We need a floor-standing six-axis robot arm for milling cells, about 1,500 a year. The customers are workshops that carve foam, resin and wood moulds. They run the cells themselves and pay for every repair, so a worn motor or wrist has to come off in the cell within one shift, without unbolting the arm from the floor. It should carry 210 kg, reach 2,700 mm from the turning axis to the wrist centre, and work all the way round itself. The spindle's centre of mass can lie 150 mm in front of the flange and 100 mm off its axis, and the cutter pushes with up to 200 N, 500 mm out from the flange. The tool must tilt 110° either way. I want 75°/s from the big axes, 90°/s from the wrist, and a return to the same point within 0.2 mm.

It goes onto floor plates that already exist: M24 bolts on a 920 mm circle, three per corner, 8° apart and centred on the diagonals, plus a 20 mm locating pin 5° right of front as you face the arm. Spindles mount to ISO 9409-1-160-6-M10. The spindle needs its power on the forearm, and its 5 kg of hoses held clear of the work. Halls are dusty and reach 40 °C, so IP65. Supply is 400 V from a separate cabinet. Customers move arms by forklift, with forks 140 by 50 mm that open to 1,000 mm centres, so keep it under 1,500 kg complete.

Aim for €25,000 to build, without the cabinet. We're heavy machine builders; our boring head stops at 100 mm, and our oven can't heat-treat aluminium.

## Design

**1. What the shoulder has to hold**

The worst case is the arm stretched out level. The flange is then 2.58 m from the shoulder axis, so the spindle's centre is at 2.73 m: 210 × 9.81 × 2.73 = 5.6 kN m. The cutter adds 200 × 3.08 = 0.6 kN m, and the arm's own weight an estimated 4.6. That is 10.8 kN m, held all day. This figure drives most of what follows.

**2. Where the reach comes from**

The shoulder stands 350 mm ahead of the turning axis, the link is 1,250 long and the forearm 1,100, with its axis 55 below the elbow. Stretched: 350 + 1,250 + √(1,100² + 55²) = 2,701 mm.

- The link is one-sided and bows outward, so the forearm can fold past it. A forked link would need a second leg where the elbow motor now stands.
- The elbow motor and reducer sit at the elbow. They weigh 67 kg and cost the shoulder 0.8 kN m. A parallel linkage would keep that weight low, but it nears dead centre before 180° of elbow travel, and it adds pivots that the customer must maintain. The direct elbow turns 274°.

**3. Iron below, aluminium above**

Base and column are ductile iron: stiff, cheap per kilogram and low down. Link, forearm and wrist are cast A356. An iron link with the same walls would grow from about 140 to 370 kg. That adds 230 × 9.81 × 0.6 = 1.4 kN m at the shoulder and takes the arm past 1,500 kg.

The plain forearm tube has 15 mm walls and is about 235 mm across. It sees about 3 kN m / 536 cm³ = 6 MPa, so stiffness and casting set its wall, not strength.

**4. Carrying the weight without a bigger motor**

A gas-loaded cylinder pulls on a crank behind the shoulder. Its ring area is π/4 × (70² − 45²) = 2,258 mm². At 153 bar with the link level it pulls 34.5 kN on a 174 mm lever, or 6.0 kN m. The motor keeps 4.8.

- Without it, the shoulder needs about twice the motor and a reducer half as strong again.
- A coil spring with the same flat curve, 27 to 34.5 kN over 204 mm, would have to be compressed by about 940 mm.
- If the gas is lost, the motor's brake still holds 55 × 241 = 13 kN m.

**5. Two motor sizes for six axes**

Three 27 N m motors and three 11 N m motors mean two spares on the customer's shelf and better buying prices. Every axis ends in a bought cycloidal reducer with its own main bearings. Lasting torques in kN m:

| Axis | Needed | Motor × ratio, less losses | Reducer |
|---|---|---|---|
| A2 | 4.8 | 5.5 | 7.0 |
| A3 | 4.3 | 5.1 | 5.0 |
| A4, A5 | 1.0 | 1.4 | 1.4 |
| A6 | 0.3 | 0.8 | 1.0 |

A1 lifts no weight. Its 13 kN m peak brings an estimated 3,500 kg m² to 86°/s in 0.4 s.

**6. A wrist that plugs in**

The wrist motors stand at the forearm's rear. Three of them at the wrist would add 36 × 9.81 × 1.38 = 0.5 kN m at the elbow and use most of its margin. They drive three concentric shafts: a 45 mm tube, a 32 mm tube and a 17 mm core.

- Each shaft ends in a spline. Sixteen M10 screws release the wrist as one unit.
- The core shaft would whirl at about 2,200 rpm over its 0.96 m, below its 3,135 rpm. A bearing halfway along raises that fourfold.
- The tilting housing is held on both sides. The moment of spindle and cutter, 0.95 kN m over a span of about 0.14 m, puts roughly 7 kN on the support bearing.
- Belts and mitre gears bring the drives round the corner ahead of the reducers, so their play is divided by 105 or more.

**7. Turning more than a full circle**

A fixed pin against a fixed stop can't give 360°. A lever in the base therefore swings 27° either way between two buffers, and a pin under the column pushes it over. That gives ±185°. In a crash the 48 mm pin bends, and it is replaced with one screw.

**8. Cables, and power for the spindle**

The leads roll in two sleeves behind a skirt, at a bend radius of 120 mm, 8.6 times the thickest lead. They rise through the column, run inside the link and loop over the elbow. From the column on, the spindle's lead has its own 30 mm conduit outside, apart from the motors' leads. It ends in a terminal box on the forearm, beside a 240 mm pole for the hoses.

**9. Two pockets for the forks**

The pockets are open 168 × 78 mm inside and stand 907 mm apart between centres. The left one hangs on a bent bracket with a gusset, because the counterbalance lies along that flank.

**Making**

- Large castings: sand moulds. At 1,500 a year they keep tooling cheap. They ask for draft, 3 mm of machining stock and cores that can be supported. The aluminium ones are ordered already in T6.
- Reducer and motor pilots in the milled pieces, 110 to 450 mm: beyond the boring head, so milled and then jig ground.
- Connection boxes, 3,000 a year: gravity die cast.
- Belt pulleys, 12,000 a year: sintered. Each has one flange only, so it leaves the press tool.
- Skirts: pressed. Lids, column cover and brackets: laser cut, bent where needed.
- Shafts: turned from bar or tube, splines hobbed, seats ground.
- Bought: motors, reducers, mitre gears, bearings, seals, belts, accumulator.

**Assembly**

1. Base, A1 reducer, trailing stop, rear skirt and boxes.
2. Column and its motor.
3. Link with the A2 reducer, then the A2 motor.
4. Counterbalance, swung in and pinned without oil pressure.
5. Forearm with the A3 reducer, then its motor.
6. Belts, motor plate and wrist motors.
7. Wrist, built on the bench and plugged in.
8. Pockets, stand, cables and front skirt; then oil, cylinder pressure and zeroing.

In service, each motor is held by four screws. The arm is propped first, since the brake leaves with its motor. For A2 the cylinder's pressure is let down too, since it can lift an empty arm, and the oil is drained, since the same screws hold the seal.

**Check against the brief**

- Payload: the motors suffice by calculation; the reducers' tilting loads are to be tested. A2 has the thinnest margin, 4.8 of 5.5 kN m, and rests on estimated weights.
- Reach: met, 2,701 mm.
- All-round work: met, 370°.
- Tilt: met, ±125°. The hose pole's top lies 404 mm above the wrist centre, and its end 548 mm behind it. A spindle that reaches 200 mm from the flange's axis, tilted 110° straight up from the forearm, comes 404 × tan 20° + 200 / cos 20° = 360 mm behind the centre at that height, and 527 mm at 125°. A 740 mm pole would end only 48 mm behind the centre and be struck before 110°.
- Speed: to be tested. The big axes are rated at 84°/s or more and the wrist's at 100°/s or more. Lifting the full load at 75°/s takes 4.8 × 1.31 / 0.85 = 7.4 kW from A2's 5 kW motor, and A3 likewise needs 4.3 × 1.31 / 0.85 = 6.6 kW. But A2 runs through its whole travel in 146 / 75 = 1.9 s and A3 in 274 / 75 = 3.7 s, both under their lasting torques, so no single lift is long enough to overheat a motor. Many full lifts in a row could: the motors' mean heat over the hardest cycle is to be worked out before release and then tested, and if it is too much, A2 and A3 need fans or larger motors.
- Return within 0.2 mm: to be tested. No output has an encoder, which saves money but leaves reducer wind-up unmeasured.
- Floor plate and tool flange: met. The foot has twelve M24 holes on 920 mm, three per corner and 8° apart about the diagonals, and a 20 mm pin hole 5° right of front. The flange has six M10 on 160 mm, a 100 mm recess and a 10 mm dowel hole.
- Spindle power and hoses: the hoses are to be tested, since the short pole leaves them about 1.0 m of free span to a spindle straight ahead, where a 740 mm pole would leave 0.6 m; the 11 mm lead is to be checked against the spindle's current. The pole sees 16 MPa with the hoses' weight doubled for motion.
- IP65: to be tested.
- 40 °C: to be tested. The cylinder's pressure rises to an estimated 194 bar in fast strokes; its disc bursts at 300.
- 400 V: met, with 400 V servomotors whose amplifiers, in the cabinet, run from three-phase 400 V.
- Forks: sizes met, 168 × 78 mm inside for forks of 140 × 50, at 907 mm centres where they open to 1,000; the lift itself to be tested.
- Mass: 1,301 kg by estimate, to be weighed.
- Motor or wrist within a shift: to be tested. The wrist weighs about 90 kg and needs a hoist.
- €25,000: not costed; reducers, motors, castings and machining have to be priced before release. Two motor sizes, sand castings, sintered pulleys and the counterbalance serve it.

design.py (build123d, millimetres) builds the pieces and their assembly, and ends with product, the parts list, where each made piece names the folder of its shop programs. Its other words: bodies: what moves as one, the first standing still; joins: how the copies of a body hold; joints: a tree, each at 0 in the pose drawn; holds_by: the pair that keeps a setting, or hand, or load; stops: copies that meet at the end of a range; loops: pins that close a linkage; couples: gears, screws, belts and cables; followers: pushed along until they touch; cables: drawn only; order: each copy with the way it comes from, and how far; show: about six seconds of the product at work; stands: false if it is held, hung or bolted down; mounted: what a wall, door or bench holds; pushed: stays until it is moved on; yearly: how many are made in a year; spec: the ratings, loads, sizes and flows of such a product; drives: what moves each axis; tools: tool points with their payload; unit: two parts of one bought reducer or screw. Part 1 of 5:

FILE: design.py
"""Six-axis robot arm for milling cells: 210 kg payload, 2700 mm reach, in-line wrist, gas counterbalance."""
import functools
import math
from bisect import bisect
from collections import namedtuple
from itertools import accumulate

from build123d import *


# ---------------------------------------------------------------- axes
SHOULDER_Y, SHOULDER_Z = -350, 750
LINK_LENGTH, FOREARM_LENGTH, FOREARM_DROP, FLANGE_REACH = 1250, 1100, 55, 230
POSE = {"A1": -3, "A2": -143, "A3": 148, "A4": 0, "A5": 85, "A6": 0}
RANGE = {"A1": (-185, 185), "A2": (-146, 0), "A3": (-119, 155), "A4": (-350, 350), "A5": (-125, 125), "A6": (-350, 350)}
RATIO = {"A1": 231, "A2": 241, "A3": 221, "A4": 185, "A5": 171, "A6": 105}

STOCK = 3  # machining stock on castings
LEAD = 0.8  # lead-in chamfer of seats and spigots
SLIP = 0.04  # play of a spigot in a bored seat
H7 = 0.02  # a reducer's or motor's pilot bore (H7) lies so much over its nominal size, and a reducer's spigot (h7) so much under it
EASY = 0.18  # play of a piece that need not be centred, in a milled seat
TIGHT = 0.012  # a shaft's seat (m5) lies so much over its nominal size, and a tight bore (N7) so much under it
PITCH = {3: 0.5, 4: 0.7, 5: 0.8, 6: 1, 8: 1.25, 10: 1.5, 12: 1.75, 16: 2, 20: 2.5}
CLEARANCE = {3: 3.4, 4: 4.5, 5: 5.5, 6: 6.6, 8: 9, 10: 11, 12: 13.5, 16: 17.5, 20: 22, 24: 25}
DRILL_POINT = 118
KEY_W, KEY_L, KEY_SINK, KEYWAY_RISE = 5, 12, 3, 2.3  # DIN 6885 A 5 x 5 x 12
LOW_KEY_H, LOW_KEY_SINK, LOW_KEYWAY_RISE, LOW_KEY_FROM = 3, 1.9, 1.2, 30  # DIN 6885-3 A 5 x 3 x 12, from this diameter on, where walls are thin
DOWEL_D, DOWEL_L = 8, 24
UP, DOWN = (Align.CENTER, Align.CENTER, Align.MIN), (Align.CENTER, Align.CENTER, Align.MAX)


# ---------------------------------------------------------------- planes, patterns and features
def on_x(x, y=0, z=0, way=1):
    return Plane((x, y, z), x_dir=(0, 1, 0), z_dir=(way, 0, 0))


def on_y(y, x=0, z=0, way=1):
    return Plane((x, y, z), x_dir=(0, 0, 1), z_dir=(0, way, 0))


def on_z(z, x=0, y=0, way=1):
    return Plane((x, y, z), x_dir=(1, 0, 0), z_dir=(0, 0, way))


def polar(r, angle):
    return r * math.cos(math.radians(angle)), r * math.sin(math.radians(angle))


def radial(plane, r, angle, height=0, rise=0):
    """A plane that faces outward from the axis of another."""
    x, y = polar(1, angle)
    return Plane(plane.from_local_coords((r * x, r * y, height)), z_dir=plane.x_dir * x + plane.y_dir * y + plane.z_dir * rise, x_dir=plane.y_dir * x - plane.x_dir * y)


def tangent(plane, r, angle, height, way, rise=0):
    """A plane that faces along a circle about the axis of another."""
    out = radial(plane, r, angle, height)
    return Plane(out.origin, x_dir=out.z_dir, z_dir=out.x_dir * way + plane.z_dir * rise)


def ring(circle, count, start=None):
    return [polar(circle / 2, (180 / count if start is None else start) + 360 * k / count) for k in range(count)]


def corners(width, height, x=0, y=0):
    return [(x + i * width / 2, y + j * height / 2) for i, j in ((1, 1), (-1, 1), (-1, -1), (1, -1))]


# Holes start in their plane and run against its normal; a spot face or counterbore (diameter, height) stands on the plane.
Holes = namedtuple("Holes", "name plane spots d depth spot thread reamed", defaults=(None, None, False))
# A seat's floor lies in its plane; "rough" is the opening that the blank already has; a fit gets a lead-in chamfer; "corner" rounds the floor's edge.
Seat = namedtuple("Seat", "name plane d height rough fit fine corner", defaults=(0, False, False, 0))


def pilot_bore(name, plane, d, height, rough):
    # These bores are too large for the boring head, so they are milled and then jig ground, those on one axis in one holding
    return Seat(name, plane, d + H7, height, rough, fit=True, fine=True)


def tapped(name, plane, spots, size, depth, spot=None, pitch=None, drilled=None):
    pitch = pitch or PITCH[size]
    return Holes(name, plane, spots, round(size - pitch, 1), drilled or depth + 3 * pitch, spot, (size, pitch, depth))


def cleared(name, plane, spots, size, depth, spot=None):
    return Holes(name, plane, spots, CLEARANCE[size], depth, spot)


def mouths(holes):
    return [holes.plane.location * Pos(x, y) for x, y in holes.spots]


def outline(points, plane=Plane.XY):
    """A sketch through corners (u, v) or (u, v, radius)."""
    flat = [p[:2] for p in points]
    if sum(a[0] * b[1] - a[1] * b[0] for a, b in zip(flat, flat[1:] + flat[:1])) < 0:
        flat.reverse()
    with BuildSketch(plane) as sketch:
        Polygon(*flat, align=None)
        for u, v, radius in (p for p in points if len(p) == 3):
            fillet(sketch.vertices().sort_by_distance((u, v, 0))[0], radius)
    return sketch.sketch


def pear(r0, r1, length):
    """Corners of two circles, at the origin and at length along v, joined by their tangents."""
    lean = math.degrees(math.asin((r0 - r1) / length))
    points = []
    for r, v, start, sweep in ((r1, length, lean, 180 - 2 * lean), (r0, 0, 180 - lean, 180 + 2 * lean)):
        points.append([(x, y + v) for x, y in (polar(r, start + sweep * k / 2) for k in range(3))])
    return points


def pear_sketch(r0, r1, length, plane=Plane.XY):
    top, bottom = pear(r0, r1, length)
    with BuildSketch(plane) as sketch:
        with BuildLine():
            ThreePointArc(*top)
            Line(top[2], bottom[0])
            ThreePointArc(*bottom)
            Line(bottom[2], top[0])
        make_face()
    return sketch.sketch


def rounded(plane, width, height, radius, u=0, v=0):
    return outline([(*p, radius) for p in corners(width, height, u, v)], plane)


def turn(points, plane=Plane.XY, mode=Mode.ADD, start=0, arc=360):
    """Revolves a profile (r, z) about the normal of a plane."""
    out = radial(plane, 0, start)
    return revolve(outline(points, Plane(plane.origin, x_dir=out.z_dir, z_dir=-out.x_dir)), Axis(plane.origin, plane.z_dir), arc, mode=mode)


def boss(plane, d, height, edge=3, draft=3):
    """A cast boss whose top lies in the plane."""
    turn([(0, 0), (d / 2, 0, edge), (d / 2 + height * math.tan(math.radians(draft)), -height), (0, -height)], plane)


def stepped(outer, inner=(), edge=LEAD):
    """Profile of a turned piece from its steps (diameter, from, to); outside corners are chamfered."""
    points = [(d / 2, z) for d, a, b in outer for z in (a, b)]
    points += [(d / 2, z) for d, a, b in reversed(inner or [(0, outer[0][1], outer[-1][2])]) for z in (b, a)]
    profile = []
    for a, b, c in zip(points[-1:] + points[:-1], points, points[1:] + points[:1]):
        if edge and b[0] > 0 and (b[0] - a[0]) * (c[1] - b[1]) - (b[1] - a[1]) * (c[0] - b[0]) > 0:
            size = min(edge, math.dist(a, b) * 0.4, math.dist(b, c) * 0.4)
            profile += [tuple(round(v + (w - v) * size / math.dist(b, p), 3) for v, w in zip(b, p)) for p in (a, c)]
        else:
            profile.append(b)
    return profile


def led_in(profile, corner, rise, length):
    """The same profile with the chamfer at one corner drawn out to a cone."""
    stretched = lambda p: tuple(c if v == c else c + math.copysign(size, v - c) for v, c, size in zip(p, corner, (rise, length)))
    return [stretched(p) if math.dist(p, corner) < 1 else p for p in profile]


def cut_grooves(grooves, rim=0):
    """Sharp grooves (diameter, from, to) in a bore, or in a shaft that is smaller than rim."""
    for d, start, end in grooves:
        turn([(d / 2, start), (rim / 2, start), (rim / 2, end), (d / 2, end)], mode=Mode.SUBTRACT, start=180)


def hole_profile(holes):
    r = holes.d / 2
    points = [(0, -holes.depth - r / math.tan(math.radians(DRILL_POINT / 2))), (r, -holes.depth)]
    if holes.thread:
        size, _, depth = holes.thread
        points += [(r, -depth), (size / 2, -depth)]
        r = size / 2
    if holes.spot:
        return points + [(r, 0), (holes.spot[0] / 2, 0), (holes.spot[0] / 2, holes.spot[1]), (0, holes.spot[1])]
    return points + [(r, 1), (0, 1)]


def seat_profile(seat):
    r, top = seat.d / 2, seat.height
    return [(0, 0), (r, 0, seat.corner) if seat.corner else (r, 0), *([(r, top - LEAD), (r + LEAD + 0.5, top + 0.5)] if seat.fit else [(r, top + 0.5)]), (0, top + 0.5)]


def machine(features):
    """Cuts seats and holes into the part that is being built."""
    for seat in (f for f in features if isinstance(f, Seat)):
        turn(seat_profile(seat), seat.plane, Mode.SUBTRACT)
    drills = []
    for holes in (f for f in features if isinstance(f, Holes)):
        drill = turn(hole_profile(holes), mode=Mode.PRIVATE).solid()
        drills += [drill.moved(place) for place in mouths(holes)]
    if drills:
        add(drills, mode=Mode.SUBTRACT)


def keyseats(seats):
    for floor, z, _ in seats:
        with BuildSketch(Plane((floor, 0, z), x_dir=(0, 0, 1), z_dir=(1, 0, 0))) as slot:
            SlotOverall(KEY_L, KEY_W)
        extrude(slot.sketch, KEY_W, mode=Mode.SUBTRACT)


def keyway_rise(bore):
    return KEYWAY_RISE if bore < LOW_KEY_FROM else LOW_KEYWAY_RISE


def keyway(bore, z0, z1, width=KEY_W, rise=None):
    with Locations((0, 0, z0)):
        Box(bore / 2 + (rise or keyway_rise(bore)), width, z1 - z0, align=(Align.MIN, Align.CENTER, Align.MIN), mode=Mode.SUBTRACT)


# ---------------------------------------------------------------- sculpted bodies
def oval(x, y0, y1, z0, z1, n, slope=0.03):
    """The section across X at x; n: 2 an ellipse, 6 nearly square. Both halves lean in from the parting by the draft."""
    y, half, mid, edges = (y0 + y1) / 2, (y1 - y0) / 2, (z0 + z1) / 2, []
    for high in (z1 - mid, z0 - mid):
        lean = slope * abs(high)
        turns = [k * math.pi / 400 for k in range(401)]
        rise = [abs(math.sin(t)) ** (2 / n) if 0 < k < 400 else 0 for k, t in enumerate(turns)]
        fine = [Vector(x, y + (half - lean * r) * math.copysign(abs(math.cos(t)) ** (2 / n), math.cos(t)), mid + high * r) for t, r in zip(turns, rise)]
        run = [0, *accumulate((b - a).length for a, b in zip(fine, fine[1:]))]
        spots = [(bisect(run, s := run[-1] * k / 12) - 1, s) for k in range(1, 12)]
        points = [fine[0], *(fine[i] + (fine[i + 1] - fine[i]) * ((s - run[i]) / (run[i + 1] - run[i])) for i, s in spots), fine[-1]]
        ways = [Vector(0, -lean, way * high).normalized() * (run[-1] / 12) for way in (1, -1)]
        edges.append(Edge.make_spline(points, ways, parameters=list(range(13)), scale=False))
    return Wire(edges)


def even(rows, count):
    """Rows at even steps, on curves that pass through the given ones and never overshoot them."""
    steps = [b[0] - a[0] for a, b in zip(rows, rows[1:])]
    rates = [[(v - u) / h for u, v in zip(a, b)] for a, b, h in zip(rows, rows[1:], steps)]
    slopes = [rates[0], *([2 * p * q / (p + q) if p * q > 0 else 0 for p, q in zip(a, b)] for a, b in zip(rates, rates[1:])), rates[-1]]
    for i in range(count):
        s, k = i * sum(steps) / (count - 1), 0
        while k < len(steps) - 1 and s > steps[k]:
            s, k = s - steps[k], k + 1
        t, h = s / steps[k], steps[k]
        yield [(1 + 2 * t) * (1 - t) ** 2 * a + t * (1 - t) ** 2 * h * p + t * t * (3 - 2 * t) * b + t * t * (t - 1) * h * q for a, b, p, q in zip(rows[k], rows[k + 1], slopes[k], slopes[k + 1])]


def sculpt(rows, at, mode=Mode.ADD, count=16):
    """Lofts a smooth body along the plane's X through rows (x, y0, y1, z0, z1, n)."""
    return loft([at * Face(oval(*row)) for row in even(rows, count)], mode=mode)


# ---------------------------------------------------------------- reducers and motors (catalogue sizes)
# z = 0 is the carrier's output face and the unit lies below it; head and seat are the depths of the case flange's two faces.
# One diamond pin clocks the case and one the carrier.
Reducer = namedtuple("Reducer", "flange body carrier length gap head seat pilot case_spots case_screw carrier_spots carrier_screw case_dowel carrier_dowel")
A1_UNIT = Reducer(540, 450, 400, 170, 16, 80, 120, 14, ring(496, 24), 16, [polar(175, post + 9.5 * k) for post in (108, 228, 348) for k in range(-2, 3)], 16, (-248, 0), (-175, 0))
A2_UNIT = Reducer(440, 366, 330, 158, 11, 76, 128, 14, ring(404, 20), 16, ring(290, 18), 16, (-202, 0), (145, 0))
A3_UNIT = Reducer(320, 270, 240, 102, 12, 40, 68, 10, ring(296, 20), 12, ring(200, 18), 16, (148, 0), (100, 0))
A4_UNIT = Reducer(204, 168, 146, 80, 8, 40, 60, 8, ring(186, 16), 8, ring(120, 12), 10, (0, 93), (60, 0))
A5_UNIT = Reducer(224, 190, 160, 77, 3, 39, 59, 8, ring(207, 20), 8, ring(124, 12), 10, (-103.5, 0), (41, 0))
A6_FLAT, A6_CASE_SPOTS = 91, [polar(93, half + side * (11 + 15 * k)) for half in (0, 180) for side in (1, -1) for k in range(4)]  # the A6 case and the neck have a flat in front and behind
A6_UNIT = Reducer(204, 168, 146, 75, 7, 25, 45, 8, A6_CASE_SPOTS, 8, ring(124, 12), 10, polar(93, 33.5), (-62, 0))
REAR_STEP = 16  # a case is so much smaller behind its pilot
Motor = namedtuple("Motor", "square corner flange body length spigot circle screw shaft shaft_length key")
MAIN_MOTOR = Motor(192, 32, 14, 178, 220, 180, 215, 12, 32, 58, 10)  # IEC 60072 flange FF215, spigot 180 j6
WRIST_MOTOR = Motor(126, 20, 12, 150, 184, 110, 130, 8, 24, 50, 8)  # IEC 60072 flange FF130, spigot 110 j6
ADAPTER_T, INPUT_D = 20, 50
INPUT_SEAL, ROOT_SEAL = (INPUT_D, 72, 8), (60, 80, 8)
B6203, B6703, B6903, B6906, B6807, B6810, B6811, B6821 = (17, 40, 12), (17, 23, 4), (17, 30, 7), (30, 47, 9), (35, 47, 7), (50, 65, 7), (55, 72, 9), (105, 130, 13)

# The output face of each reducer, in the frame of the link that its case is screwed to.
A1_FACE, A2_FACE, A3_FACE, A4_FACE, A5_FACE, A6_FACE = 400, 40, -168, 360, 125, -202
A1_PLANE, A2_PLANE, A3_PLANE = on_z(A1_FACE), on_x(A2_FACE), on_x(A3_FACE, way=-1)
A4_PLANE, A5_PLANE, A6_PLANE = on_y(A4_FACE), on_x(A5_FACE), on_z(A6_FACE, way=-1)
CENTRE = [(0, 0)]
# An axis is at its zero (0, -90, 90, 0, 0, 0) where the feeler of its gauge cartridge sinks deepest into a notch on the next link.
LONG_FEELER, SHORT_FEELER, FEELER_GAP = 26, 15, 2


def dowel_hole(name, plane, spot, depth=DOWEL_L / 2 + 2):
    return Holes(f"{name} dowel", plane, [spot], DOWEL_D, depth, reamed=True)


def carrier_dowel(axis, unit, plane):
    """The hole that a carrier's dowel is pressed home in, in the piece that lies on its output face."""
    return dowel_hole(f"{axis} carrier", Plane(plane.from_local_coords(unit.carrier_dowel), x_dir=plane.x_dir, z_dir=-plane.z_dir), (0, 0), DOWEL_L / 2)


def case_seat(axis, unit, plane, depth, across=None, height=STOCK, corner=0):
    """Face, H7 pilot, dowel hole and tapped holes for a reducer's case."""
    face, rough = plane.offset(-unit.seat), unit.body - REAR_STEP
    return [Seat(f"{axis} case face", face, across or unit.flange + 16, height, rough, corner=corner),
            pilot_bore(f"{axis} case pilot", face.offset(-unit.pilot - 1), unit.body, unit.pilot + 1, rough),
            tapped(f"{axis} case screws", face, unit.case_spots, unit.case_screw, depth), dowel_hole(f"{axis} case", face, unit.case_dowel)]


def gauge_hole(axis, plane, drilled, spot=8, depth=13):
    return tapped(f"{axis} gauge cartridge", plane, CENTRE, 10, depth, (24, spot), drilled=drilled)


def zero_notch(axis, plane):
    return Holes(f"{axis} zero notch", plane, CENTRE, 6, 0.5)


def oil_hole(name, plane, spots, drilled):
    return tapped(name, plane, spots, 16, 14, (25, 8), 1.5, drilled)


def earth_hole(plane, drilled=None):
    return tapped("earth screw", plane, CENTRE, 6, 13, drilled=drilled)


def clamp_hole(plane, drilled=None):
    return tapped("conduit clamp", plane, CENTRE, 8, 12, (25, 6), drilled=drilled)


# ---------------------------------------------------------------- base
FOOT_R, FOOT_FLAT, FOOT_T, RIM_Z = 488, 436, 35, 88
FOOT_CIRCLE, FOOT_POCKET = 920, 28
PEDESTAL_Z = A1_FACE - A1_UNIT.seat
BASE_PROFILE = [(0, 211), (256, 211, 10), (262, 12, 30), (424, 12, 6), (430, -STOCK), (FOOT_R + 1, -STOCK), (FOOT_R - 1, FOOT_T + 3, 4), (454, RIM_Z, 10), (423, RIM_Z),
                (420, 120, 3), (408, 120, 3), (406, 30, 10), (280, 30, 16), (275, PEDESTAL_Z + STOCK), (222, PEDESTAL_Z + STOCK), (220, 223, 4), (0, 223)]  # pedestal
SKIRT_R, SKIRT_TOP_R, SKIRT_TOP, SKIRT_T, SKIRT_HOLE, SKIRT_BEND = 424, 402, 309, 1.5, 776, 5
SKIRT_SLOPE = (SKIRT_R - SKIRT_TOP_R) / (SKIRT_TOP - RIM_Z)
SKIRT_SCREW_Z, SKIRT_ANGLES, SKIRT_PLAY = 103, (3, 45, 135, 177, 183, 192, 348, 357), 0.2
SKIRT_SCREWS = [radial(Plane.XY, SKIRT_R - (SKIRT_SCREW_Z - RIM_Z) * SKIRT_SLOPE, a, SKIRT_SCREW_Z, SKIRT_SLOPE).offset(SKIRT_T) for a in SKIRT_ANGLES]
BOX_WALL_Y, BOX_WALL_T, BOX_X, BOX_Z = 452, 22, 120, 100
BOX_W, BOX_H, BOX_DEPTH, BOX_WALL, BOX_FLOOR, BOX_CORNER = 200, 170, 112, 7, 7, 10
BOX_PLANES = [Plane((x, BOX_WALL_Y, BOX_Z), x_dir=(-1, 0, 0), z_dir=(0, 1, 0)) for x in (BOX_X, -BOX_X)]
BOX_SPOTS, BOX_PORT, PORT_D = [(60, 52), (-60, 52), (-40, -40), (40, -40)], [(0, 48)], 48
# A1's stop stays inside STOP_R, clear of the cable loop. The column's pin lays the lever on a buffer; in a crash the buffer gives 8,
# and the lever then bears on a cast pad right behind the pin, which spares its pivot.
TRAIL_ANGLE, TRAIL_FACE, TRAIL_Z, TRAIL_LENGTH, TRAIL_R, TRAIL_T, TRAIL_SWING, STOP_R = 210, 284, 106, 165, 22, 25.5, 27, 333
TRAIL_PLANE = radial(Plane.XY, TRAIL_FACE, TRAIL_ANGLE, TRAIL_Z)
BUFFER_D, BUFFER_H, BUFFER_ARM, PAD_ARM, PAD_W, PAD_SWING = 40, 30, 88, 135, 42, TRAIL_SWING + 5
TRAIL_BUFFERS = [tapped("A1 buffer", tangent(TRAIL_PLANE, BUFFER_ARM, 90 - way * TRAIL_SWING, 12, way).offset(-TRAIL_R - BUFFER_H), CENTRE, 10, 17) for way in (1, -1)]
TRAIL_PADS = [tangent(TRAIL_PLANE, PAD_ARM, 90 - way * PAD_SWING, 12, way).offset(-TRAIL_R) for way in (1, -1)]
BASE_OIL = oil_hole("A1 oil drain", radial(Plane.XY, 275, 300, 232), CENTRE, 58)
LOOP_R, LOOP_START, LOOP_SLEEVE, TROUGH_Z, TWIN_CLAMP_H = 368, 142, 34, 30, 25
BASE_CLAMP = clamp_hole(Plane((*polar(LOOP_R - 8, LOOP_START), TROUGH_Z - 1), x_dir=(*polar(1, LOOP_START), 0), z_dir=(0, 0, 1)), 20)
SHELF_R, SHELF_SPAN, SHELF_Z, SHELF_T, SHELF_ANGLES = (334, 404), (6, 150), 265, 6, (12, 54, 96, 138)
SHELF_LUG = [(270, 214), (333, 214, 6), (335, SHELF_Z), (356, SHELF_Z), (358, 198, 8), (270, 178)]  # the stop pin passes over its arm
SHELF_TAPS = tapped("shelf screws", on_z(SHELF_Z), [polar(346, angle) for angle in SHELF_ANGLES], 6, 13)
SUNK_HEAD, SUNK_BELOW = 13.44, 0.3  # ISO 10642 M6; the heads lie under the face that the loop glides on
FOOT_RELIEF, RELIEF_R = (440, 4), (350, 500)  # the foot stands on its four bolt pads only
A1_ZERO_Y, A1_ZERO_Z, ZERO_POST_Z, ZERO_PIN_D = 440, 306, 276, 10
BASE_EARTH = earth_hole(on_z(TROUGH_Z, -170, 290), 20)
TROUGH_DRAINS = Holes("trough drains", on_z(TROUGH_Z), ring(690, 8), 8, 20)
BASE_CUTS = [
    TROUGH_DRAINS,
    Seat("foot", on_z(0, way=-1), 2 * FOOT_R + 8, STOCK, 850),
    *case_seat("A1", A1_UNIT, A1_PLANE, 33),
    cleared("M24 floor bolts", on_z(FOOT_T - 2), [polar(FOOT_CIRCLE / 2, 45 + 90 * q + a) for q in range(4) for a in (-8, 0, 8)], 24, FOOT_T + 2, (46, 4)),
    Holes("locating pin", on_z(FOOT_T), [polar(FOOT_CIRCLE / 2, 275)], 20, FOOT_T + 3, reamed=True),
    tapped("trailing stop pivot", TRAIL_PLANE, CENTRE, 20, 30), *TRAIL_BUFFERS, BASE_OIL, BASE_CLAMP, BASE_EARTH, SHELF_TAPS,
    Holes("zero pin", on_z(ZERO_POST_Z, 0, A1_ZERO_Y), CENTRE, ZERO_PIN_D, 20, reamed=True),
    *[tapped("connection box", plane, BOX_SPOTS, 8, 16, drilled=23) for plane in BOX_PLANES],
    *[Holes("harness port", plane, BOX_PORT, PORT_D, 26) for plane in BOX_PLANES]]


def buffer_lugs():
    with BuildPart() as lugs:
        for buffer in TRAIL_BUFFERS:
            extrude(rounded(buffer.plane, 60, 160, 4), -60)
        for pad in TRAIL_PADS:
            extrude(rounded(pad, PAD_W, 160, 4), -80)
        turn([(270, 0), (STOP_R, 0), (STOP_R, 300), (270, 300)], mode=Mode.INTERSECT)
    return lugs.part


@functools.cache
def base_casting():
    with BuildPart() as base:
        turn(BASE_PROFILE)
        for side in (1, -1):  # side flats
            extrude(outline([(side * (FOOT_FLAT + 1), -10), (side * (FOOT_FLAT - 7), 100), (side * 520, 100), (side * 520, -10)], Plane.XZ), 300, both=True, mode=Mode.SUBTRACT)
        pocket = [(*polar(r, a), *radius) for r, a, *radius in ((540, -FOOT_POCKET / 2), (540, FOOT_POCKET / 2), (433, FOOT_POCKET / 2 - 1, 16), (436, 4, 150), (436, -4, 150), (433, 1 - FOOT_POCKET / 2, 16))]
        bolt_pocket = extrude(outline(pocket, on_z(FOOT_T)), RIM_Z - FOOT_T + 2, taper=-4, mode=Mode.PRIVATE)
        with PolarLocations(0, 4, 45):
            add(bolt_pocket, mode=Mode.SUBTRACT)
        extrude(rounded(on_z(FOOT_T).rotated((0, 0, 275)), 100, 62, 26, 484), RIM_Z - FOOT_T + 2, taper=-4, mode=Mode.SUBTRACT)
        # rear wall for the connection boxes
        extrude(rounded(on_y(BOX_WALL_Y), 186, 470, 12, 105), -BOX_WALL_T)
        with Locations((0, BOX_WALL_Y, 0)):
            Box(600, 100, 400, align=(Align.CENTER, Align.MIN, Align.CENTER), mode=Mode.SUBTRACT)
        for angle in SKIRT_ANGLES:  # ribs on which the skirt is screwed
            turn([(415, RIM_Z), (SKIRT_R - SKIRT_PLAY, RIM_Z), (SKIRT_R - SKIRT_PLAY - 27 * SKIRT_SLOPE, RIM_Z + 27), (415, RIM_Z + 27)], start=angle - 1.2, arc=2.4)
        extrude(rounded(on_z(ZERO_POST_Z), 30, 18, 4, 0, BOX_WALL_Y - BOX_WALL_T / 2), 195 - ZERO_POST_Z, taper=-1.2)  # post for the A1 zero pin
        for angle in SHELF_ANGLES:  # lugs under the glide shelf
            turn(SHELF_LUG, start=angle - 1.6, arc=3.2)
        # boss for the trailing stop, a gap in the rim for its screw, and lugs behind the buffers
        boss(TRAIL_PLANE, 64, 12, 2, 10)
        extrude(outline([(-24, RIM_Z + 2 - TRAIL_Z, 6), (24, RIM_Z + 2 - TRAIL_Z, 6), (30, 30), (-30, 30)], TRAIL_PLANE.offset(110)), 40, mode=Mode.SUBTRACT)
        add(buffer_lugs())
    return base.part


def make_base_frame():
    with BuildPart() as base:
        add(base_casting())
        with PolarLocations(sum(RELIEF_R) / 2, 4):
            Box(RELIEF_R[1] - RELIEF_R[0], *FOOT_RELIEF, align=UP, mode=Mode.SUBTRACT)
        machine(BASE_CUTS)
    return base.part


# ---------------------------------------------------------------- rotating column
TABLE_R, TABLE_Z, TABLE_T, DECK_R, DECK_Z, DECK_T = 442, 315, 20, 378, 410, 18
CHEEK_X, FLANK_X, FAR_X, COLUMN_WALL, MOUTH_R = 32, 238, -145, 17, 168
SHOULDER = on_x(0, SHOULDER_Y, SHOULDER_Z)
CARRIER_GRIP = 34  # wall under the A1 and A2 carrier screws
# x, radius of the barrel, angle at which the ridge leaves it, heights of the ridge, y of the neck's front
RIDGE_Y = (-100, 60, 230, 420)
BARREL_ROWS = [(CHEEK_X, 240, 62, (884, 782, 694, 648), -374), (82, 239, 58, (868, 764, 688, 648), -366), (133, 234, 53, (846, 742, 680, 648), -352), (183, 226, 48, (822, 722, 670, 648), -330)]
FLANK_ROWS = [BARREL_ROWS[-1], (215, 206, 46, (800, 706, 659, 641), -312), (FLANK_X, 185, 44, (778, 690, 646, 631), -294)]
NECK_DIAGONAL = 168  # -(x + y) of the slanting far wall
BACK = Plane((20, 392, 492), x_dir=(-1, 0, 0), z_dir=(0, *polar(1, 7)))
PIVOT_Y, PIVOT_Z, PIVOT_FACE, PIVOT_LENGTH = 320, 580, -150, 116
PIVOT_BUSH, REAR_BUSH, BUSH_SPAN = (80, 85, 50), (80, 85, 30), 120  # 46 kN, 105 outside the face, press both with 31 MPa
A2_STOPS = (-43, 41)  # faces of the stop block, in degrees above the rearward direction
# The room for the link's hub, the A2 case and its screw heads, as (radius, x)
HUB_ROOM = [(0, -200), (225, -200), (225, -12, 24), (192, -12), (192, 40), (0, 40)]
MOTOR_WINDOW = MAIN_MOTOR.square + 10
A1_MOTOR_TURN = 135
FORK_BOSS_X, FORK_SPOTS = 245, corners(150, 176, 0, 537)
FORK_PAD, FORK_PAD_D, FORK_PAD_Z = (-320, 24), 100, 414  # ahead of the counterbalance's head and beside its rod, so the screws are open from above
FORK_PAD_SPOTS = corners(32, 54, FORK_PAD[0] - 7, FORK_PAD[1])
RISER_HOLE, RISER_D, CONDUIT_PORT = polar(322, 68), 66, (-268, 462)
BACK_SPOTS = corners(220, 200)
EYEBOLT_BOSS = on_z(958, 150, -228)
A1_CARRIER_HOLES = cleared("A1 carrier screws", A1_PLANE.offset(CARRIER_GRIP), A1_UNIT.carrier_spots, 16, CARRIER_GRIP + 2, (26, 5))
A2_CARRIER_HOLES = cleared("A2 carrier screws", SHOULDER.offset(A2_FACE + CARRIER_GRIP), A2_UNIT.carrier_spots, 16, CARRIER_GRIP + 2, (26, 5))
TABLE_CLAMPS = [clamp_hole(Plane((*polar(414, a), TABLE_Z + TABLE_T - 1), x_dir=(*polar(1, a), 0), z_dir=(0, 0, 1)), TABLE_T) for a in (226, 279, 317, 20)]
A1_GAUGE = gauge_hole("A1", on_z(A1_ZERO_Z + FEELER_GAP + LONG_FEELER, 0, A1_ZERO_Y), TABLE_T + 1)
HUB_R, A2_ZERO_X, A2_ZERO_ANGLE = 220, -95, -12
A2_GAUGE = gauge_hole("A2", radial(SHOULDER, HUB_R + FEELER_GAP + LONG_FEELER, A2_ZERO_ANGLE, A2_ZERO_X), 18, depth=15)
# The oil is filled to the carrier's face, through a bore in it. A vented vessel of 160 cm3 closes the filler: 40 K swell up to 3 l of oil by 85 cm3.
A1_FILLER_AT, VESSEL = polar(170, 48), (50, 100)
A1_FILLER = oil_hole("A1 oil filler", A1_PLANE.offset(CARRIER_GRIP), [A1_FILLER_AT], CARRIER_GRIP + 2)
# Stretched out with its payload at 86 degrees a second the robot carries 3.9 kJ, and its drive at peak torque adds 1.1 while it stops.
# The tempered pin yields at 12 kN m and has taken both when it is bent by 24 degrees
STOP_PIN_D, STOP_PIN_AT, STOP_PIN_TIP, STOP_PIN_TOP, STOP_BLOCK = 48, polar(305, TRAIL_ANGLE - 180), 232, 395, 26
STOP_PIN_HOLE = cleared("stop pin screw", on_z(DECK_Z - 1, *STOP_PIN_AT), CENTRE, 12, DECK_Z - STOP_PIN_TOP + STOCK, (22, 4))
LOOP_END, LOOP_END_R, LOOP_END_Z = 88, 320, 355
LOOP_CLAMP = tapped("conduit clamp", Plane((*polar(LOOP_END_R, LOOP_END), LOOP_END_Z), x_dir=(*polar(1, LOOP_END), 0), z_dir=(0, 0, -1)), CENTRE, 8, 12)
PIVOT_NIPPLE = tapped("grease nipple", on_z(PIVOT_Z + 57, PIVOT_FACE + 70, PIVOT_Y), CENTRE, 10, 9, (20, 4), 1, 20)
FLANK_CORNER = Plane((208, 365, 560), x_dir=(0, 0, 1), z_dir=(118, 138, 0))
THICK_CLAMP = clamp_hole(Plane((-200, -245, DECK_Z - 1), x_dir=(0, 1, 0), z_dir=(0, 0, 1)), DECK_T)
RISER_CLAMP = clamp_hole(on_z(DECK_Z - 1, 160, 206), DECK_T)
DECK_DRAINS = Holes("deck drains", on_z(DECK_Z), [polar(340, angle) for angle in (0, 12, 125, 142, 190, 210, 255, 330)], 8, DECK_T + 2)
COLUMN_CUTS = [
    DECK_DRAINS,
    pilot_bore("A1 carrier pilot", on_z(A1_FACE, way=-1), A1_UNIT.carrier, 12, 302),
    pilot_bore("A2 carrier pilot", on_x(A2_FACE, SHOULDER_Y, SHOULDER_Z, -1), A2_UNIT.carrier, A2_FACE - CHEEK_X, 260),
    Seat("trunnion face", on_x(PIVOT_FACE, PIVOT_Y, PIVOT_Z, -1), 126, STOCK, 66),
    Seat("trunnion bore", on_x(PIVOT_FACE + PIVOT_LENGTH + 1, PIVOT_Y, PIVOT_Z, -1), PIVOT_BUSH[1], PIVOT_LENGTH + 1, PIVOT_BUSH[1] - 2 * STOCK, True),
    Seat("stop pin", on_z(STOP_PIN_TOP, *STOP_PIN_AT, -1), STOP_PIN_D, STOP_PIN_TOP - TABLE_Z, STOP_PIN_D - 2 * STOCK, True), STOP_PIN_HOLE,
    A1_CARRIER_HOLES, A2_CARRIER_HOLES, carrier_dowel("A1", A1_UNIT, A1_PLANE), carrier_dowel("A2", A2_UNIT, SHOULDER.offset(A2_FACE)),
    *TABLE_CLAMPS, THICK_CLAMP, RISER_CLAMP, LOOP_CLAMP, A1_GAUGE, A2_GAUGE, A1_FILLER, PIVOT_NIPPLE,
    tapped("eyebolt", EYEBOLT_BOSS, CENTRE, 16, 22), tapped("accessory holes", FLANK_CORNER, [(-46, 14), (-92, 14)], 8, 12),
    tapped("right fork bracket", on_x(FORK_BOSS_X), FORK_SPOTS, 16, 32, (42, 5)),
    Seat("left fork pad", on_z(FORK_PAD_Z, *FORK_PAD), FORK_PAD_D + 10, STOCK),
    tapped("left fork bracket", on_z(FORK_PAD_Z), FORK_PAD_SPOTS, 16, 27),
    tapped("rear cover", BACK, BACK_SPOTS, 6, 11)]


def column_section(x, r, leave, ridge, neck):
    """Side outline of the column at x: neck, barrel, and the ridge that falls to the rear."""
    rim = lambda angle: (SHOULDER_Y + polar(r, angle)[0], SHOULDER_Z + polar(r, angle)[1])
    foot = TABLE_Z + TABLE_T / 2
    with BuildSketch(on_x(x)) as section:
        with BuildLine():
            Spline(rim(225), (neck - 22, 462), (neck, foot), tangents=(polar(1, -45), (0, -1)))
            Polyline((neck, foot), (RIDGE_Y[-1], foot), (RIDGE_Y[-1], ridge[-1]))
            Spline(rim(leave), *zip(RIDGE_Y, ridge), tangents=(polar(1, leave - 90), polar(1, -5)))
            ThreePointArc(rim(leave), rim(135), rim(225))
        make_face()
    return section.sketch


@functools.cache
def column_tub():
    """The open room between the column's walls; it runs on under the barrel into the neck."""
    near, far, slant = FLANK_X - COLUMN_WALL, FAR_X + COLUMN_WALL, NECK_DIAGONAL - 24
    with BuildPart() as tub:
        extrude(outline([(near, -280, 20), (near, 312, 30), (160, 356, 30), (far, 356, 20), (far, -slant - far, 20), (50, -slant - 50, 20), (50, -350, 20)], on_z(DECK_Z)), 700)
        turn([(0, -200), (235, -200), (235, 300), (0, 300)], SHOULDER, Mode.SUBTRACT)
        extrude(outline([(-600, 790), (-120, 790), (-260, 1120), (-600, 1120)], on_x(-200)), 500, mode=Mode.SUBTRACT)
    return tub.part


@functools.cache
def column_casting():
    with BuildPart() as far_side:
        extrude(column_section(*BARREL_ROWS[0]), CHEEK_X - FAR_X + 5, dir=(-1, 0, 0))
        extrude(outline([(60, -NECK_DIAGONAL - 60), (60, 500), (FAR_X, 500), (FAR_X, -NECK_DIAGONAL - FAR_X, 36)]), 1100, mode=Mode.INTERSECT)
        turn([(190, -12), (240, -12), (240, CHEEK_X), (190, CHEEK_X)], SHOULDER, start=A2_STOPS[0] - 2, arc=A2_STOPS[1] - A2_STOPS[0] + 4)
        turn(HUB_ROOM, SHOULDER, Mode.SUBTRACT)
        turn([(100, -60), (270, -60), (270, 40), (100, 40)], SHOULDER, Mode.SUBTRACT, A2_STOPS[1], 90)
        turn([(100, -60), (243, -60), (243, 40), (100, 40)], SHOULDER, Mode.SUBTRACT, A2_STOPS[0] - 90, 90)
    with BuildPart() as column:
        loft([column_section(*row) for row in BARREL_ROWS])
        loft([column_section(*row) for row in FLANK_ROWS])
        add(far_side.part)
        split(bisect_by=BACK, keep=Keep.BOTTOM)
        extrude(outline([(FLANK_X + 20, 322), (FLANK_X + 20, 440), (120, 440)]), 800, mode=Mode.SUBTRACT)
        # turntable
        top = TABLE_Z + TABLE_T
        turn([(0, TABLE_Z), (TABLE_R, TABLE_Z), (TABLE_R - 1, top, 6), (DECK_R + 8, top, 8), (DECK_R, DECK_Z, 12), (0, DECK_Z)])
        turn([(368, top - 1), (DECK_R + 12, top - 1), (DECK_R + 4, DECK_Z + 1, 8), (368, DECK_Z + 1)], start=274, arc=24)  # foot of the neck
        add(column_tub(), mode=Mode.SUBTRACT)
        boss(on_z(A1_FACE + CARRIER_GRIP + 2), 410, 30, 6)
        under = DECK_Z - DECK_T
        turn([(0, 300), (DECK_R - 7, 300), (DECK_R - 15, under, 8), (226, under), (222, A1_FACE - 12), (197, A1_FACE - 12), (196, A1_FACE - STOCK), (153, A1_FACE - STOCK), (150, A1_FACE + 3), (0, A1_FACE + 3)], mode=Mode.SUBTRACT)
        # block for the stop pin, and a post and a relief where the cable loop rises
        turn([(274, under + 1), (274, TABLE_Z), (DECK_R - 4, TABLE_Z), (DECK_R - 8, under + 1)], start=TRAIL_ANGLE - 180 - STOP_BLOCK / 2, arc=STOP_BLOCK)
        boss(LOOP_CLAMP.plane, 24, under + 1 - LOOP_END_Z, 1)
        turn([(360, TABLE_Z - 1), (DECK_R + 6, TABLE_Z - 1), (360, TABLE_Z + 36)], mode=Mode.SUBTRACT, start=LOOP_END + 4, arc=44)
        # the barrel's mouth, drawn out toward the rear for the motor's plugs
        floor = A2_FACE + CARRIER_GRIP + 2
        turn([(0, floor), (220, floor, 16), (208, 176, 30), (MOUTH_R, 220, 6), (MOUTH_R, FLANK_X - 4), (MOUTH_R + 5, FLANK_X + 1), (0, FLANK_X + 1)], SHOULDER, Mode.SUBTRACT)
        extrude(outline([(-350, 750), (-217, 846), (-112, 592, 48), (-350, 586)], on_x(floor + 12)), 200, mode=Mode.SUBTRACT)
        turn([(190, floor + 10), (250, floor + 10), (250, 218), (190, 218)], SHOULDER, Mode.SUBTRACT, -56, 36)  # window for the motor's leads
        turn([(0, CHEEK_X - 1), (162, CHEEK_X - 1), (162, A2_FACE - STOCK), (132, A2_FACE - STOCK), (130, A2_FACE + 3), (0, A2_FACE + 3)], SHOULDER, Mode.SUBTRACT)
        # bosses: trunnion, lifting points, fork brackets
        turn([(0, -STOCK), (58, -STOCK), (58, PIVOT_LENGTH, 5), (0, PIVOT_LENGTH)], on_x(PIVOT_FACE, PIVOT_Y, PIVOT_Z))
        boss(on_z(994, 105, SHOULDER_Y + 10), 90, 18, draft=25)
        boss(EYEBOLT_BOSS, 48, 32, draft=8)
        boss(FLANK_CORNER.offset(3), 36, 6, 1, 20)
        boss(A1_GAUGE.plane.offset(2), 40, TABLE_T, 2)
        boss(Plane(A2_GAUGE.plane.offset(-11).origin, z_dir=-A2_GAUGE.plane.z_dir), 42, 78, 2, 0)
        boss(on_z(FORK_PAD_Z + STOCK, *FORK_PAD), FORK_PAD_D, 12)
        for y, z in FORK_SPOTS[:2]:
            extrude(rounded(on_x(FLANK_X - 8), 54, 232, 26, y, z - 89), FORK_BOSS_X + 2 - FLANK_X + 8, taper=10)
        # windows and cored holes
        extrude(rounded(on_z(380).rotated((0, 0, A1_MOTOR_TURN)), MOTOR_WINDOW, MOTOR_WINDOW, 40), 500, mode=Mode.SUBTRACT)
        extrude(rounded(SHOULDER.offset(CHEEK_X), MOTOR_WINDOW, MOTOR_WINDOW, 36), 50, mode=Mode.SUBTRACT)
        extrude(rounded(BACK.offset(1), 100, 150, 25, -55, 5), -55, mode=Mode.SUBTRACT)
        for plane, d, length in ((on_x(PIVOT_FACE - 5, PIVOT_Y, PIVOT_Z), PIVOT_BUSH[1] - 2 * STOCK, PIVOT_LENGTH + 8), (on_x(PIVOT_FACE + PIVOT_LENGTH, PIVOT_Y, PIVOT_Z), 104, 44),
                                 (on_z(380, *RISER_HOLE), RISER_D, 32), (on_x(CHEEK_X - 2, *CONDUIT_PORT), 76, 24), (A2_GAUGE.plane, 28, 100),
                                 (on_z(TABLE_Z - STOCK, *STOP_PIN_AT), STOP_PIN_D - 2 * STOCK, STOP_PIN_TOP - TABLE_Z)):
            with Locations(plane):
                Cylinder(d / 2, length, align=UP, mode=Mode.SUBTRACT)
    return column.part


def make_column():
    with BuildPart() as column:
        add(column_casting())
        machine(COLUMN_CUTS)
    return column.part


# ---------------------------------------------------------------- link arm (z along it, from A2)
LINK_AT = Plane(x_dir=(0, 0, 1), z_dir=(-1, 0, 0), origin=(-80, 0, 0))
# z, front, rear, height of the crown
LINK_ROWS = [(-100, -184, 186, 225), (0, -214, 190, 256), (110, -224, 136, 292), (260, -220, 76, 327), (450, -200, 76, 356), (690, -162, 92, 362), (960, -126, 108, 336), (1160, -128, 132, 296), (1310, -136, 140, 258)]
LINK_WALL, LINK_RIB, LINK_FACE, HUB_X, ELBOW_R, ELBOW_X = 18, 15, -160, -164, 160, -214
LINK_INNER = [(-96, -200), (-96, 120, 200), (LINK_FACE + 8, 290, 300), (LINK_FACE, 480, 500), (LINK_FACE, 1500)]  # (x, z) of the ribbed face
LINK_WEB = [(HUB_X - 4, -200), (HUB_X - 4, 205, 60), (-244, 305, 150), (-298, 440, 250), (-298, 850, 200), (-256, 975, 80), (ELBOW_X - 4, 1025, 30), (ELBOW_X - 4, 1500)]  # floor of the cable tunnel
LINK_POCKETS = [  # middle lines of the ribs round each pocket, (y, z)
    [(-206, 120), (-186, 415), (-72, 405), (-128, 205)], [(-112, 215), (-66, 375), (-24, 232)], [(-8, 232), (-50, 385), (-12, 420), (56, 362), (58, 232)],
    [(-76, 400), (-84, 490), (-2, 462), (-42, 392)], [(-186, 415), (-163, 575), (-84, 572), (-76, 408)], [(-163, 575), (-134, 765), (-66, 765), (-84, 572)],
    [(-134, 765), (-110, 940), (-48, 930), (-66, 765)], [(-12, 428), (8, 600), (69, 595), (56, 366)], [(8, 600), (20, 752), (79, 750), (69, 595)],
    [(20, 752), (26, 900), (87, 895), (79, 750)], [(26, 900), (4, 1020), (94, 1020), (87, 895)], [(-110, 940), (-107, 1020), (4, 1020), (14, 935)]]
LINK_TROUGH = [(-84, 492), (-84, 572), (-48, 930), (24, 930), (20, 752), (0, 466)]
TROUGH_X = -256
NODE_AT, NODE_CORE, NODE_FLOOR = (-64, 346), (13, 7, 38), -174  # where four ribs meet; its core's two radii and length
LINK_SIGHT_HOLES = [(-38, 545), (-22, 800)]
SHOULDER_SCOOP = [(-260, -82), (-186, -52, 60), (-132, 52, 90), (-40, 92, 110), (62, 66, 90), (112, -10, 60), (112, -160), (-260, -160)]
SCOOP_BLEND = 45
ELBOW_SCOOP = [(ELBOW_X + 2, 1400), (ELBOW_X + 2, 1200, 120), (-420, 1060), (-420, 1400)]  # (x, z)
TUNNEL_HALF = 84  # at the elbow, where the walls thicken
TUNNEL_SIDES = [(-300, -40), (40, -40), (40, 108, 20), (200, 108), (200, 700), (TUNNEL_HALF, 1060, 200), (TUNNEL_HALF, 1200), (-TUNNEL_HALF, 1200), (-TUNNEL_HALF, 1080, 200), (-300, 400)]  # (y, z)
BALANCER_X, EYE_T, EYE_R, EAR_X, PIN_D = -255, 44, 46, -326, 40
CRANK = polar(180, -14)
FORK_GAP, EAR = EYE_T + 8, Plane((HUB_X + 20, *CRANK), x_dir=(0, *polar(1, 218)), z_dir=(-1, 0, 0))
PIN_PLANE, PIN_SPOTS, PIN_LENGTH = on_x(EAR_X, *CRANK, -1), ring(60, 3), 136
A3_STOP_R, A3_STOP_X, A3_ZERO_ANGLE = 196, -156, 162
A3_CARRIER_HOLES = cleared("A3 carrier screws", on_x(ELBOW_X + 2, 0, LINK_LENGTH, -1), A3_UNIT.carrier_spots, 16, 46, (32, 5))
LINK_CLAMPS = [clamp_hole(Plane(at, x_dir=(0, 1, 0), z_dir=(-1, 0, lean))) for at, lean in (((-418, -60, 205), -0.2), ((-414, 20, 1010), 0.17))]
CLAMP_RIB = [(-416, 190), (-380, 200), (-368, 104)]  # (x, z), from the lower clamp's boss toward the shoulder
A3_GAUGE = gauge_hole("A3", Plane(Pos(0, 0, LINK_LENGTH) * on_x(A3_STOP_X - FEELER_GAP - LONG_FEELER, *polar(A3_STOP_R, A3_ZERO_ANGLE), -1).location), LONG_FEELER)
LINK_OIL = oil_hole("A2 oil plugs", on_x(HUB_X + 2, way=-1), [polar(150, 90), polar(150, 160)], 44)
LINK_EARTH = earth_hole(on_x(HUB_X, -20, 40, -1))
LINK_CUTS = [
    *case_seat("A2", A2_UNIT, A2_PLANE, 41),
    pilot_bore("A3 carrier pilot", on_x(A3_FACE, 0, LINK_LENGTH), A3_UNIT.carrier, LINK_FACE - A3_FACE, 140),
    Seat("crank pin face", PIN_PLANE, 86, STOCK),
    tapped("crank pin screws", PIN_PLANE, PIN_SPOTS, 8, 19),
    A3_CARRIER_HOLES, carrier_dowel("A3", A3_UNIT, on_x(A3_FACE, 0, LINK_LENGTH, -1)), zero_notch("A2", radial(on_x(A2_ZERO_X), HUB_R, A2_ZERO_ANGLE)),
    *LINK_CLAMPS, A3_GAUGE, LINK_OIL, LINK_EARTH]
ELBOW_HOLD_HOLES = Holes("clamping holes", on_x(-192, 0, LINK_LENGTH), ring(90, 4), 8, 24)  # plugged after milling
PIN_BORE = Seat("crank pin", PIN_PLANE.offset(-PIN_LENGTH), PIN_D, PIN_LENGTH, PIN_D - 2 * STOCK, True)


def link_loft(wall=0, mode=Mode.ADD):
    return sculpt([(z, front + wall, rear - wall, wall - crown, crown - wall, 4) for z, front, rear, crown in LINK_ROWS], LINK_AT, mode)


def beside(line, x, shift=0):
    """The sketch between a line (x, z) along the link and a plane at x."""
    return outline([(p[0] + shift, *p[1:]) for p in line] + [(x, line[-1][1]), (x, line[0][1])], Plane.XZ)

@functools.cache
def link_tunnel():
    with BuildPart() as tunnel:
        link_loft(LINK_WALL)
        extrude(beside(LINK_WEB, -600), 400, both=True, mode=Mode.INTERSECT)
        extrude(outline(TUNNEL_SIDES, on_x(0)), -600, mode=Mode.INTERSECT)
    return tunnel.part


def between_ribs(corner_points, x):
    with BuildSketch(on_x(x)) as pocket:
        add(outline(corner_points))
        offset(amount=-LINK_RIB / 2 - 11, kind=Kind.INTERSECTION)
        offset(amount=11)
    return pocket.sketch


@functools.cache
def link_pockets():
    with BuildPart() as pockets:
        for corner_points, x in [(points, -320) for points in LINK_POCKETS] + [(LINK_TROUGH, TROUGH_X)]:
            extrude(between_ribs(corner_points, -80), -80 - x, dir=(-1, 0, 0))
        extrude(beside(LINK_WEB, -600, LINK_WALL), 400, both=True, mode=Mode.SUBTRACT)
        # the trough's floor and the ribs' node are cored from the tunnel
        extrude(between_ribs(LINK_TROUGH, TROUGH_X - LINK_WALL), 30, dir=(-1, 0, 0))
        extrude(pear_sketch(*NODE_CORE, on_x(NODE_FLOOR, *NODE_AT)), 120, dir=(-1, 0, 0))
        with BuildSketch(on_x(-200)):
            with Locations(*LINK_SIGHT_HOLES):
                Circle(18)
        extrude(amount=-110)
    return pockets.part


@functools.cache
def link_outside():
    hub_face = A2_FACE - A2_UNIT.seat + STOCK
    with BuildPart() as scoop:  # the tunnel's lower mouth blends into the hub
        extrude(outline(SHOULDER_SCOOP, on_x(HUB_X + 12)), -400)
        fillet(scoop.faces().sort_by(Axis.X)[-1].edges(), SCOOP_BLEND)
    with BuildPart() as link:
        link_loft()
        extrude(beside(LINK_INNER, 400), 400, both=True, mode=Mode.SUBTRACT)
        add(scoop.part, mode=Mode.SUBTRACT)
        extrude(outline(ELBOW_SCOOP, Plane.XZ), 200, both=True, mode=Mode.SUBTRACT)
        turn([(0, ELBOW_X + 6), (120, ELBOW_X + 6), (128, -450), (0, -450)], on_x(0, 0, LINK_LENGTH), Mode.SUBTRACT)
        turn([(0, hub_face), (HUB_R, hub_face), (HUB_R - 2, HUB_X, 8), (0, HUB_X)], on_x(0), start=270)
        turn([(0, LINK_FACE), (ELBOW_R, LINK_FACE), (ELBOW_R - 2, ELBOW_X, 8), (0, ELBOW_X)], on_x(0, 0, LINK_LENGTH), start=90)
        # ear for the counterbalance, slotted for the rod's eye
        extrude(pear_sketch(58, 44, 130, EAR), EAR.origin.X - EAR_X - 2, dir=(-1, 0, 0))
        boss(PIN_PLANE.offset(STOCK), 82, 8, 1)
        slot = [(CRANK[0] + y, CRANK[1] + z, *r) for y, z, *r in ((-120, -150), (-120, -6), (-58, -6), (-29, 54, 44), (70, 190), (200, 0), (100, -150))]
        extrude(outline(slot, on_x(BALANCER_X)), FORK_GAP / 2, both=True, mode=Mode.SUBTRACT)
        # lug on the hub, ear for the A3 gauge, A3 stop lug and pads for the conduit clamps
        extrude(pear_sketch(70, 20, A3_STOP_R, Plane((LINK_FACE - 1, 0, LINK_LENGTH), x_dir=(0, *polar(1, A3_ZERO_ANGLE - 90)), z_dir=(1, 0, 0))), -25)
        extrude(outline([(205, -50), (248, -22, 8), (248, 22, 8), (205, 50)], Plane((-136, 0, 0), x_dir=(0, *polar(1, 222)), z_dir=(1, 0, 0))), 24)
        extrude(rounded(on_x(LINK_FACE - 2), 38, 38, 5, 0, LINK_LENGTH - A3_STOP_R), 36, taper=2)
        for clamp in LINK_CLAMPS:
            boss(clamp.plane.offset(2), 44, 32 if clamp is LINK_CLAMPS[0] else 20, draft=20)
        extrude(outline(CLAMP_RIB, Plane.XZ.offset(-LINK_CLAMPS[0].plane.origin.Y)), 12, both=True)
    return link.part


@functools.cache
def link_casting():
    with BuildPart() as link:
        add(link_outside())
        add(link_tunnel(), mode=Mode.SUBTRACT)
        add(link_pockets(), mode=Mode.SUBTRACT)
        turn([(0, -80), (180, -80), (178, A2_FACE - A2_UNIT.length - 8, 4), (0, A2_FACE - A2_UNIT.length - 8)], on_x(0), Mode.SUBTRACT)
        turn([(0, LINK_FACE + 1), (117, LINK_FACE + 1), (116, A3_FACE + STOCK), (76, A3_FACE + STOCK), (70, -192, 6), (0, -192)], on_x(0, 0, LINK_LENGTH), Mode.SUBTRACT)
        with Locations(on_x(-146, -179, 113, -1)):  # relief between hub and front wall
            Cylinder(25, 24, align=UP, mode=Mode.SUBTRACT)
        # the ear is cored from the reducer's room and along its pin
        extrude(pear_sketch(26, 22, 62, Plane(EAR.location * Pos(0, 62, -20))), 84, dir=(-1, 0, 0), mode=Mode.SUBTRACT)
        extrude(pear_sketch(22, 20, 31, Plane(EAR.location * Pos(0, 93))), 162, dir=(-1, 0, 0), mode=Mode.SUBTRACT)
        turn([(120, -120), (176, -120), (174, -150, 6), (122, -150, 6)], on_x(0), Mode.SUBTRACT, -30, 50)
        with Locations(PIN_BORE.plane.offset(STOCK)):
            Cylinder(PIN_BORE.rough / 2, PIN_LENGTH + 1, align=UP, mode=Mode.SUBTRACT)
    return link.part


def make_link_arm():
    with BuildPart() as link:
        add(link_casting())
        machine([*LINK_CUTS, ELBOW_HOLD_HOLES, PIN_BORE])
    return link.part


# ---------------------------------------------------------------- arm housing (origin on A3, -y toward the wrist)
ARM_AT = Plane(x_dir=(0, 1, 0), z_dir=(1, 0, 0), origin=(0, 0, 0))
ARM_FRONT, ARM_REAR, PLATE_T, MOTOR_PITCH, A3_MOTOR_X = -605, 172, 16, 152, 95
# y, bottom, top, half width, fullness
ARM_ROWS = [(ARM_FRONT - STOCK, -169, 59, 113, 2), (-540, -170, 60, 114, 2), (-450, -173, 63, 117, 2), (-300, -177, 74, 118, 2.2), (-150, -172, 108, 117, 2.7), (0, -152, 136, 112, 3.2), (90, -136, 128, 100, 3.2), (160, -110, 100, 62, 3)]
ARM_ROOM = [(ARM_FRONT - 10, -137, 27, -82, 82, 2), (-525, -137, 27, -82, 82, 2), (-440, -158, 48, -102, 102, 2), (-300, -162, 58, -103, 103, 2.2), (-210, -160, 76, -84, 98, 2.4), (-140, -154, 88, -45, 74, 3), (48, -128, 100, -43, 74, 3.4)]
FIN_ROWS = [(-330, -156, 30, 44), (-200, -214, 78, 66), (-70, -254, 122, 74), (60, -284, 160, 76), (ARM_REAR + STOCK, -306, 184, 76)]  # y, bottom, top, half width
BULKHEAD_Y, BELT_ROOM, CARRIER_PILOT, CARRIER_SPOTS = 66, (416, 104), 78, ring(90, 6)
WRIST_MOTOR_Z = {"A4": -FOREARM_DROP + MOTOR_PITCH, "A5": -FOREARM_DROP, "A6": -FOREARM_DROP - MOTOR_PITCH}
ROOT_PILOT, ROOT_SPOTS, ROOT_GRIP, ROOT_DOWEL = 170, ring(204, 16), 18, (-102, 0)
ARM_NOSE = on_y(ARM_FRONT, z=-FOREARM_DROP, way=-1)
BULKHEAD = on_y(BULKHEAD_Y, z=-FOREARM_DROP)
PLATE_SPOTS = [(z, s * x) for z, x in ((170, 50), (21, 63), (-131, 63), (-286, 54)) for s in (1, -1)]
PLATE_DOWELS = [(170, 20), (-286, 0)]
STAND_Y, STAND_Z = -280, 117
STAND_SPOTS = corners(84, 50, 0, STAND_Y)
CAP_LARGE = (100, 10)
ARM_CAP = on_x(120, -421, -FOREARM_DROP)
# Through a hand hole above and one below, each belt's loop is held open for its motor's pulley, seen to seat, and plucked for its tension
HAND_HOLE_D, HAND_HOLE_Y = 80, 108  # cored
HAND_HOLES = [Plane((0, HAND_HOLE_Y, z), x_dir=(1, 0, 0), z_dir=(0, *polar(1, angle))) for z, angle in ((169, 102), (-292, -101))]
A3_STOPS = (136, 188)  # faces of the stop block, in degrees above the rearward direction
A3_BUFFERS = [tapped("A3 buffer", tangent(on_x(0), A3_STOP_R, angle, -138, way), CENTRE, 10, 16) for angle, way in zip(A3_STOPS, (-1, 1))]
ARM_OIL = oil_hole("inspection plugs", on_x(73), [(-45, -185), (25, -185)], 34)
A3_OIL = [oil_hole(name, radial(on_x(-86), 159, angle, 0, -0.35), CENTRE, 34) for name, angle in (("A3 oil filler", 90), ("A3 oil drain", 270))]
ARM_CLAMP = clamp_hole(Plane((-75, -374, 44), x_dir=(0, 1, 0), z_dir=(0, 0, 1)))
ARM_LUG = Holes("tie-down eye", on_y(-406, -131, 58, -1), CENTRE, 11, 13)
ROOT_HOLES = cleared("wrist screws", on_y(ARM_FRONT + ROOT_GRIP, z=-FOREARM_DROP), ROOT_SPOTS, 10, ROOT_GRIP + 2, (22, 3))
ARM_HOLD_HOLES = [Holes("clamping hole", on_x(side * half, y, z, side), CENTRE, 8, 34) for y, z, half in ((-290, -51, 119), (120, -230, 77), (135, 120, 77)) for side in (1, -1)]  # plugged after milling
ARM_CUTS = [
    *case_seat("A3", A3_UNIT, A3_PLANE, 25, 332),
    Seat("A3 input seal", on_x(-52, way=-1), INPUT_SEAL[1], 10, 60, True),
    Seat("A3 motor face", on_x(A3_MOTOR_X), 252, 24, 170),
    pilot_bore("A3 motor pilot", on_x(A3_MOTOR_X - 6), MAIN_MOTOR.spigot, 6, 170),  # motor and reducer lie within 0.03 of one axis
    tapped("A3 motor screws", on_x(A3_MOTOR_X), ring(MAIN_MOTOR.circle, 4), 12, 28),
    Seat("cap face", ARM_CAP, 126, STOCK, 90), Seat("cap bore", ARM_CAP.offset(-CAP_LARGE[1]), *CAP_LARGE, 90, True),
    Seat("wrist face", ARM_NOSE, 236, STOCK, 158), Seat("wrist pilot", ARM_NOSE.offset(-8), ROOT_PILOT, 8, 158, True), ROOT_HOLES,
    dowel_hole("wrist", ARM_NOSE, ROOT_DOWEL), zero_notch("A3", on_x(A3_STOP_X, *polar(A3_STOP_R, A3_ZERO_ANGLE), -1)),
    Seat("hub carrier face", BULKHEAD, 102, STOCK, 60), Seat("hub carrier pilot", BULKHEAD.offset(-6), CARRIER_PILOT, 6, 60, True), Seat("hub clearance", BULKHEAD.offset(-20), 66, 14, 60),
    tapped("hub carrier screws", BULKHEAD, CARRIER_SPOTS, 5, 11),
    tapped("motor plate screws", on_y(ARM_REAR), PLATE_SPOTS, 8, 22), Holes("motor plate dowels", on_y(ARM_REAR), PLATE_DOWELS, DOWEL_D, 14, reamed=True),
    Seat("stand pad", on_z(STAND_Z, 0, STAND_Y), 170, STOCK), tapped("stand screws", on_z(STAND_Z), STAND_SPOTS, 10, 22),
    *A3_BUFFERS, *A3_OIL, *ARM_HOLD_HOLES, ARM_OIL, ARM_CLAMP, ARM_LUG]


@functools.cache
def arm_outside():
    with BuildPart() as arm:
        sculpt([(y, low, high, -half, half, n) for y, low, high, half, n in ARM_ROWS], ARM_AT)
        loft([rounded(on_y(y), high - low, 2 * half, 22, (high + low) / 2) for y, low, high, half in FIN_ROWS])
        turn([(0, -30), (164, -30, 12), (161, A3_FACE + A3_UNIT.seat - STOCK), (0, A3_FACE + A3_UNIT.seat - STOCK)], on_x(0))
        boss(on_x(A3_MOTOR_X + STOCK), 246, 50, 1)
        boss(ARM_CAP.offset(STOCK), 118, 36, 1, 8)
        turn([(150, -60), (206, -60), (217, -110, 20), (217, A3_STOP_X, 4), (174, A3_STOP_X, 4), (174, -96), (150, -96)], on_x(0), start=A3_STOPS[0], arc=A3_STOPS[1] - A3_STOPS[0])
        extrude(rounded(on_z(STAND_Z + STOCK), 126, 106, 16, 0, STAND_Y), -85, taper=-6)
        boss(ARM_CLAMP.plane.offset(2), 34, 40, draft=6)
        for mouth in mouths(ARM_OIL):
            boss(Plane(mouth).offset(6), 42, 12, 2, 20)
        extrude(outline([(-156, 80, 4), (-156, 30, 20), (-108, -70), (-106, -70), (-106, 80, 4)], Plane.XZ.offset(-ARM_LUG.plane.origin.Y)), 12, dir=(0, 1, 0))
    return arm.part
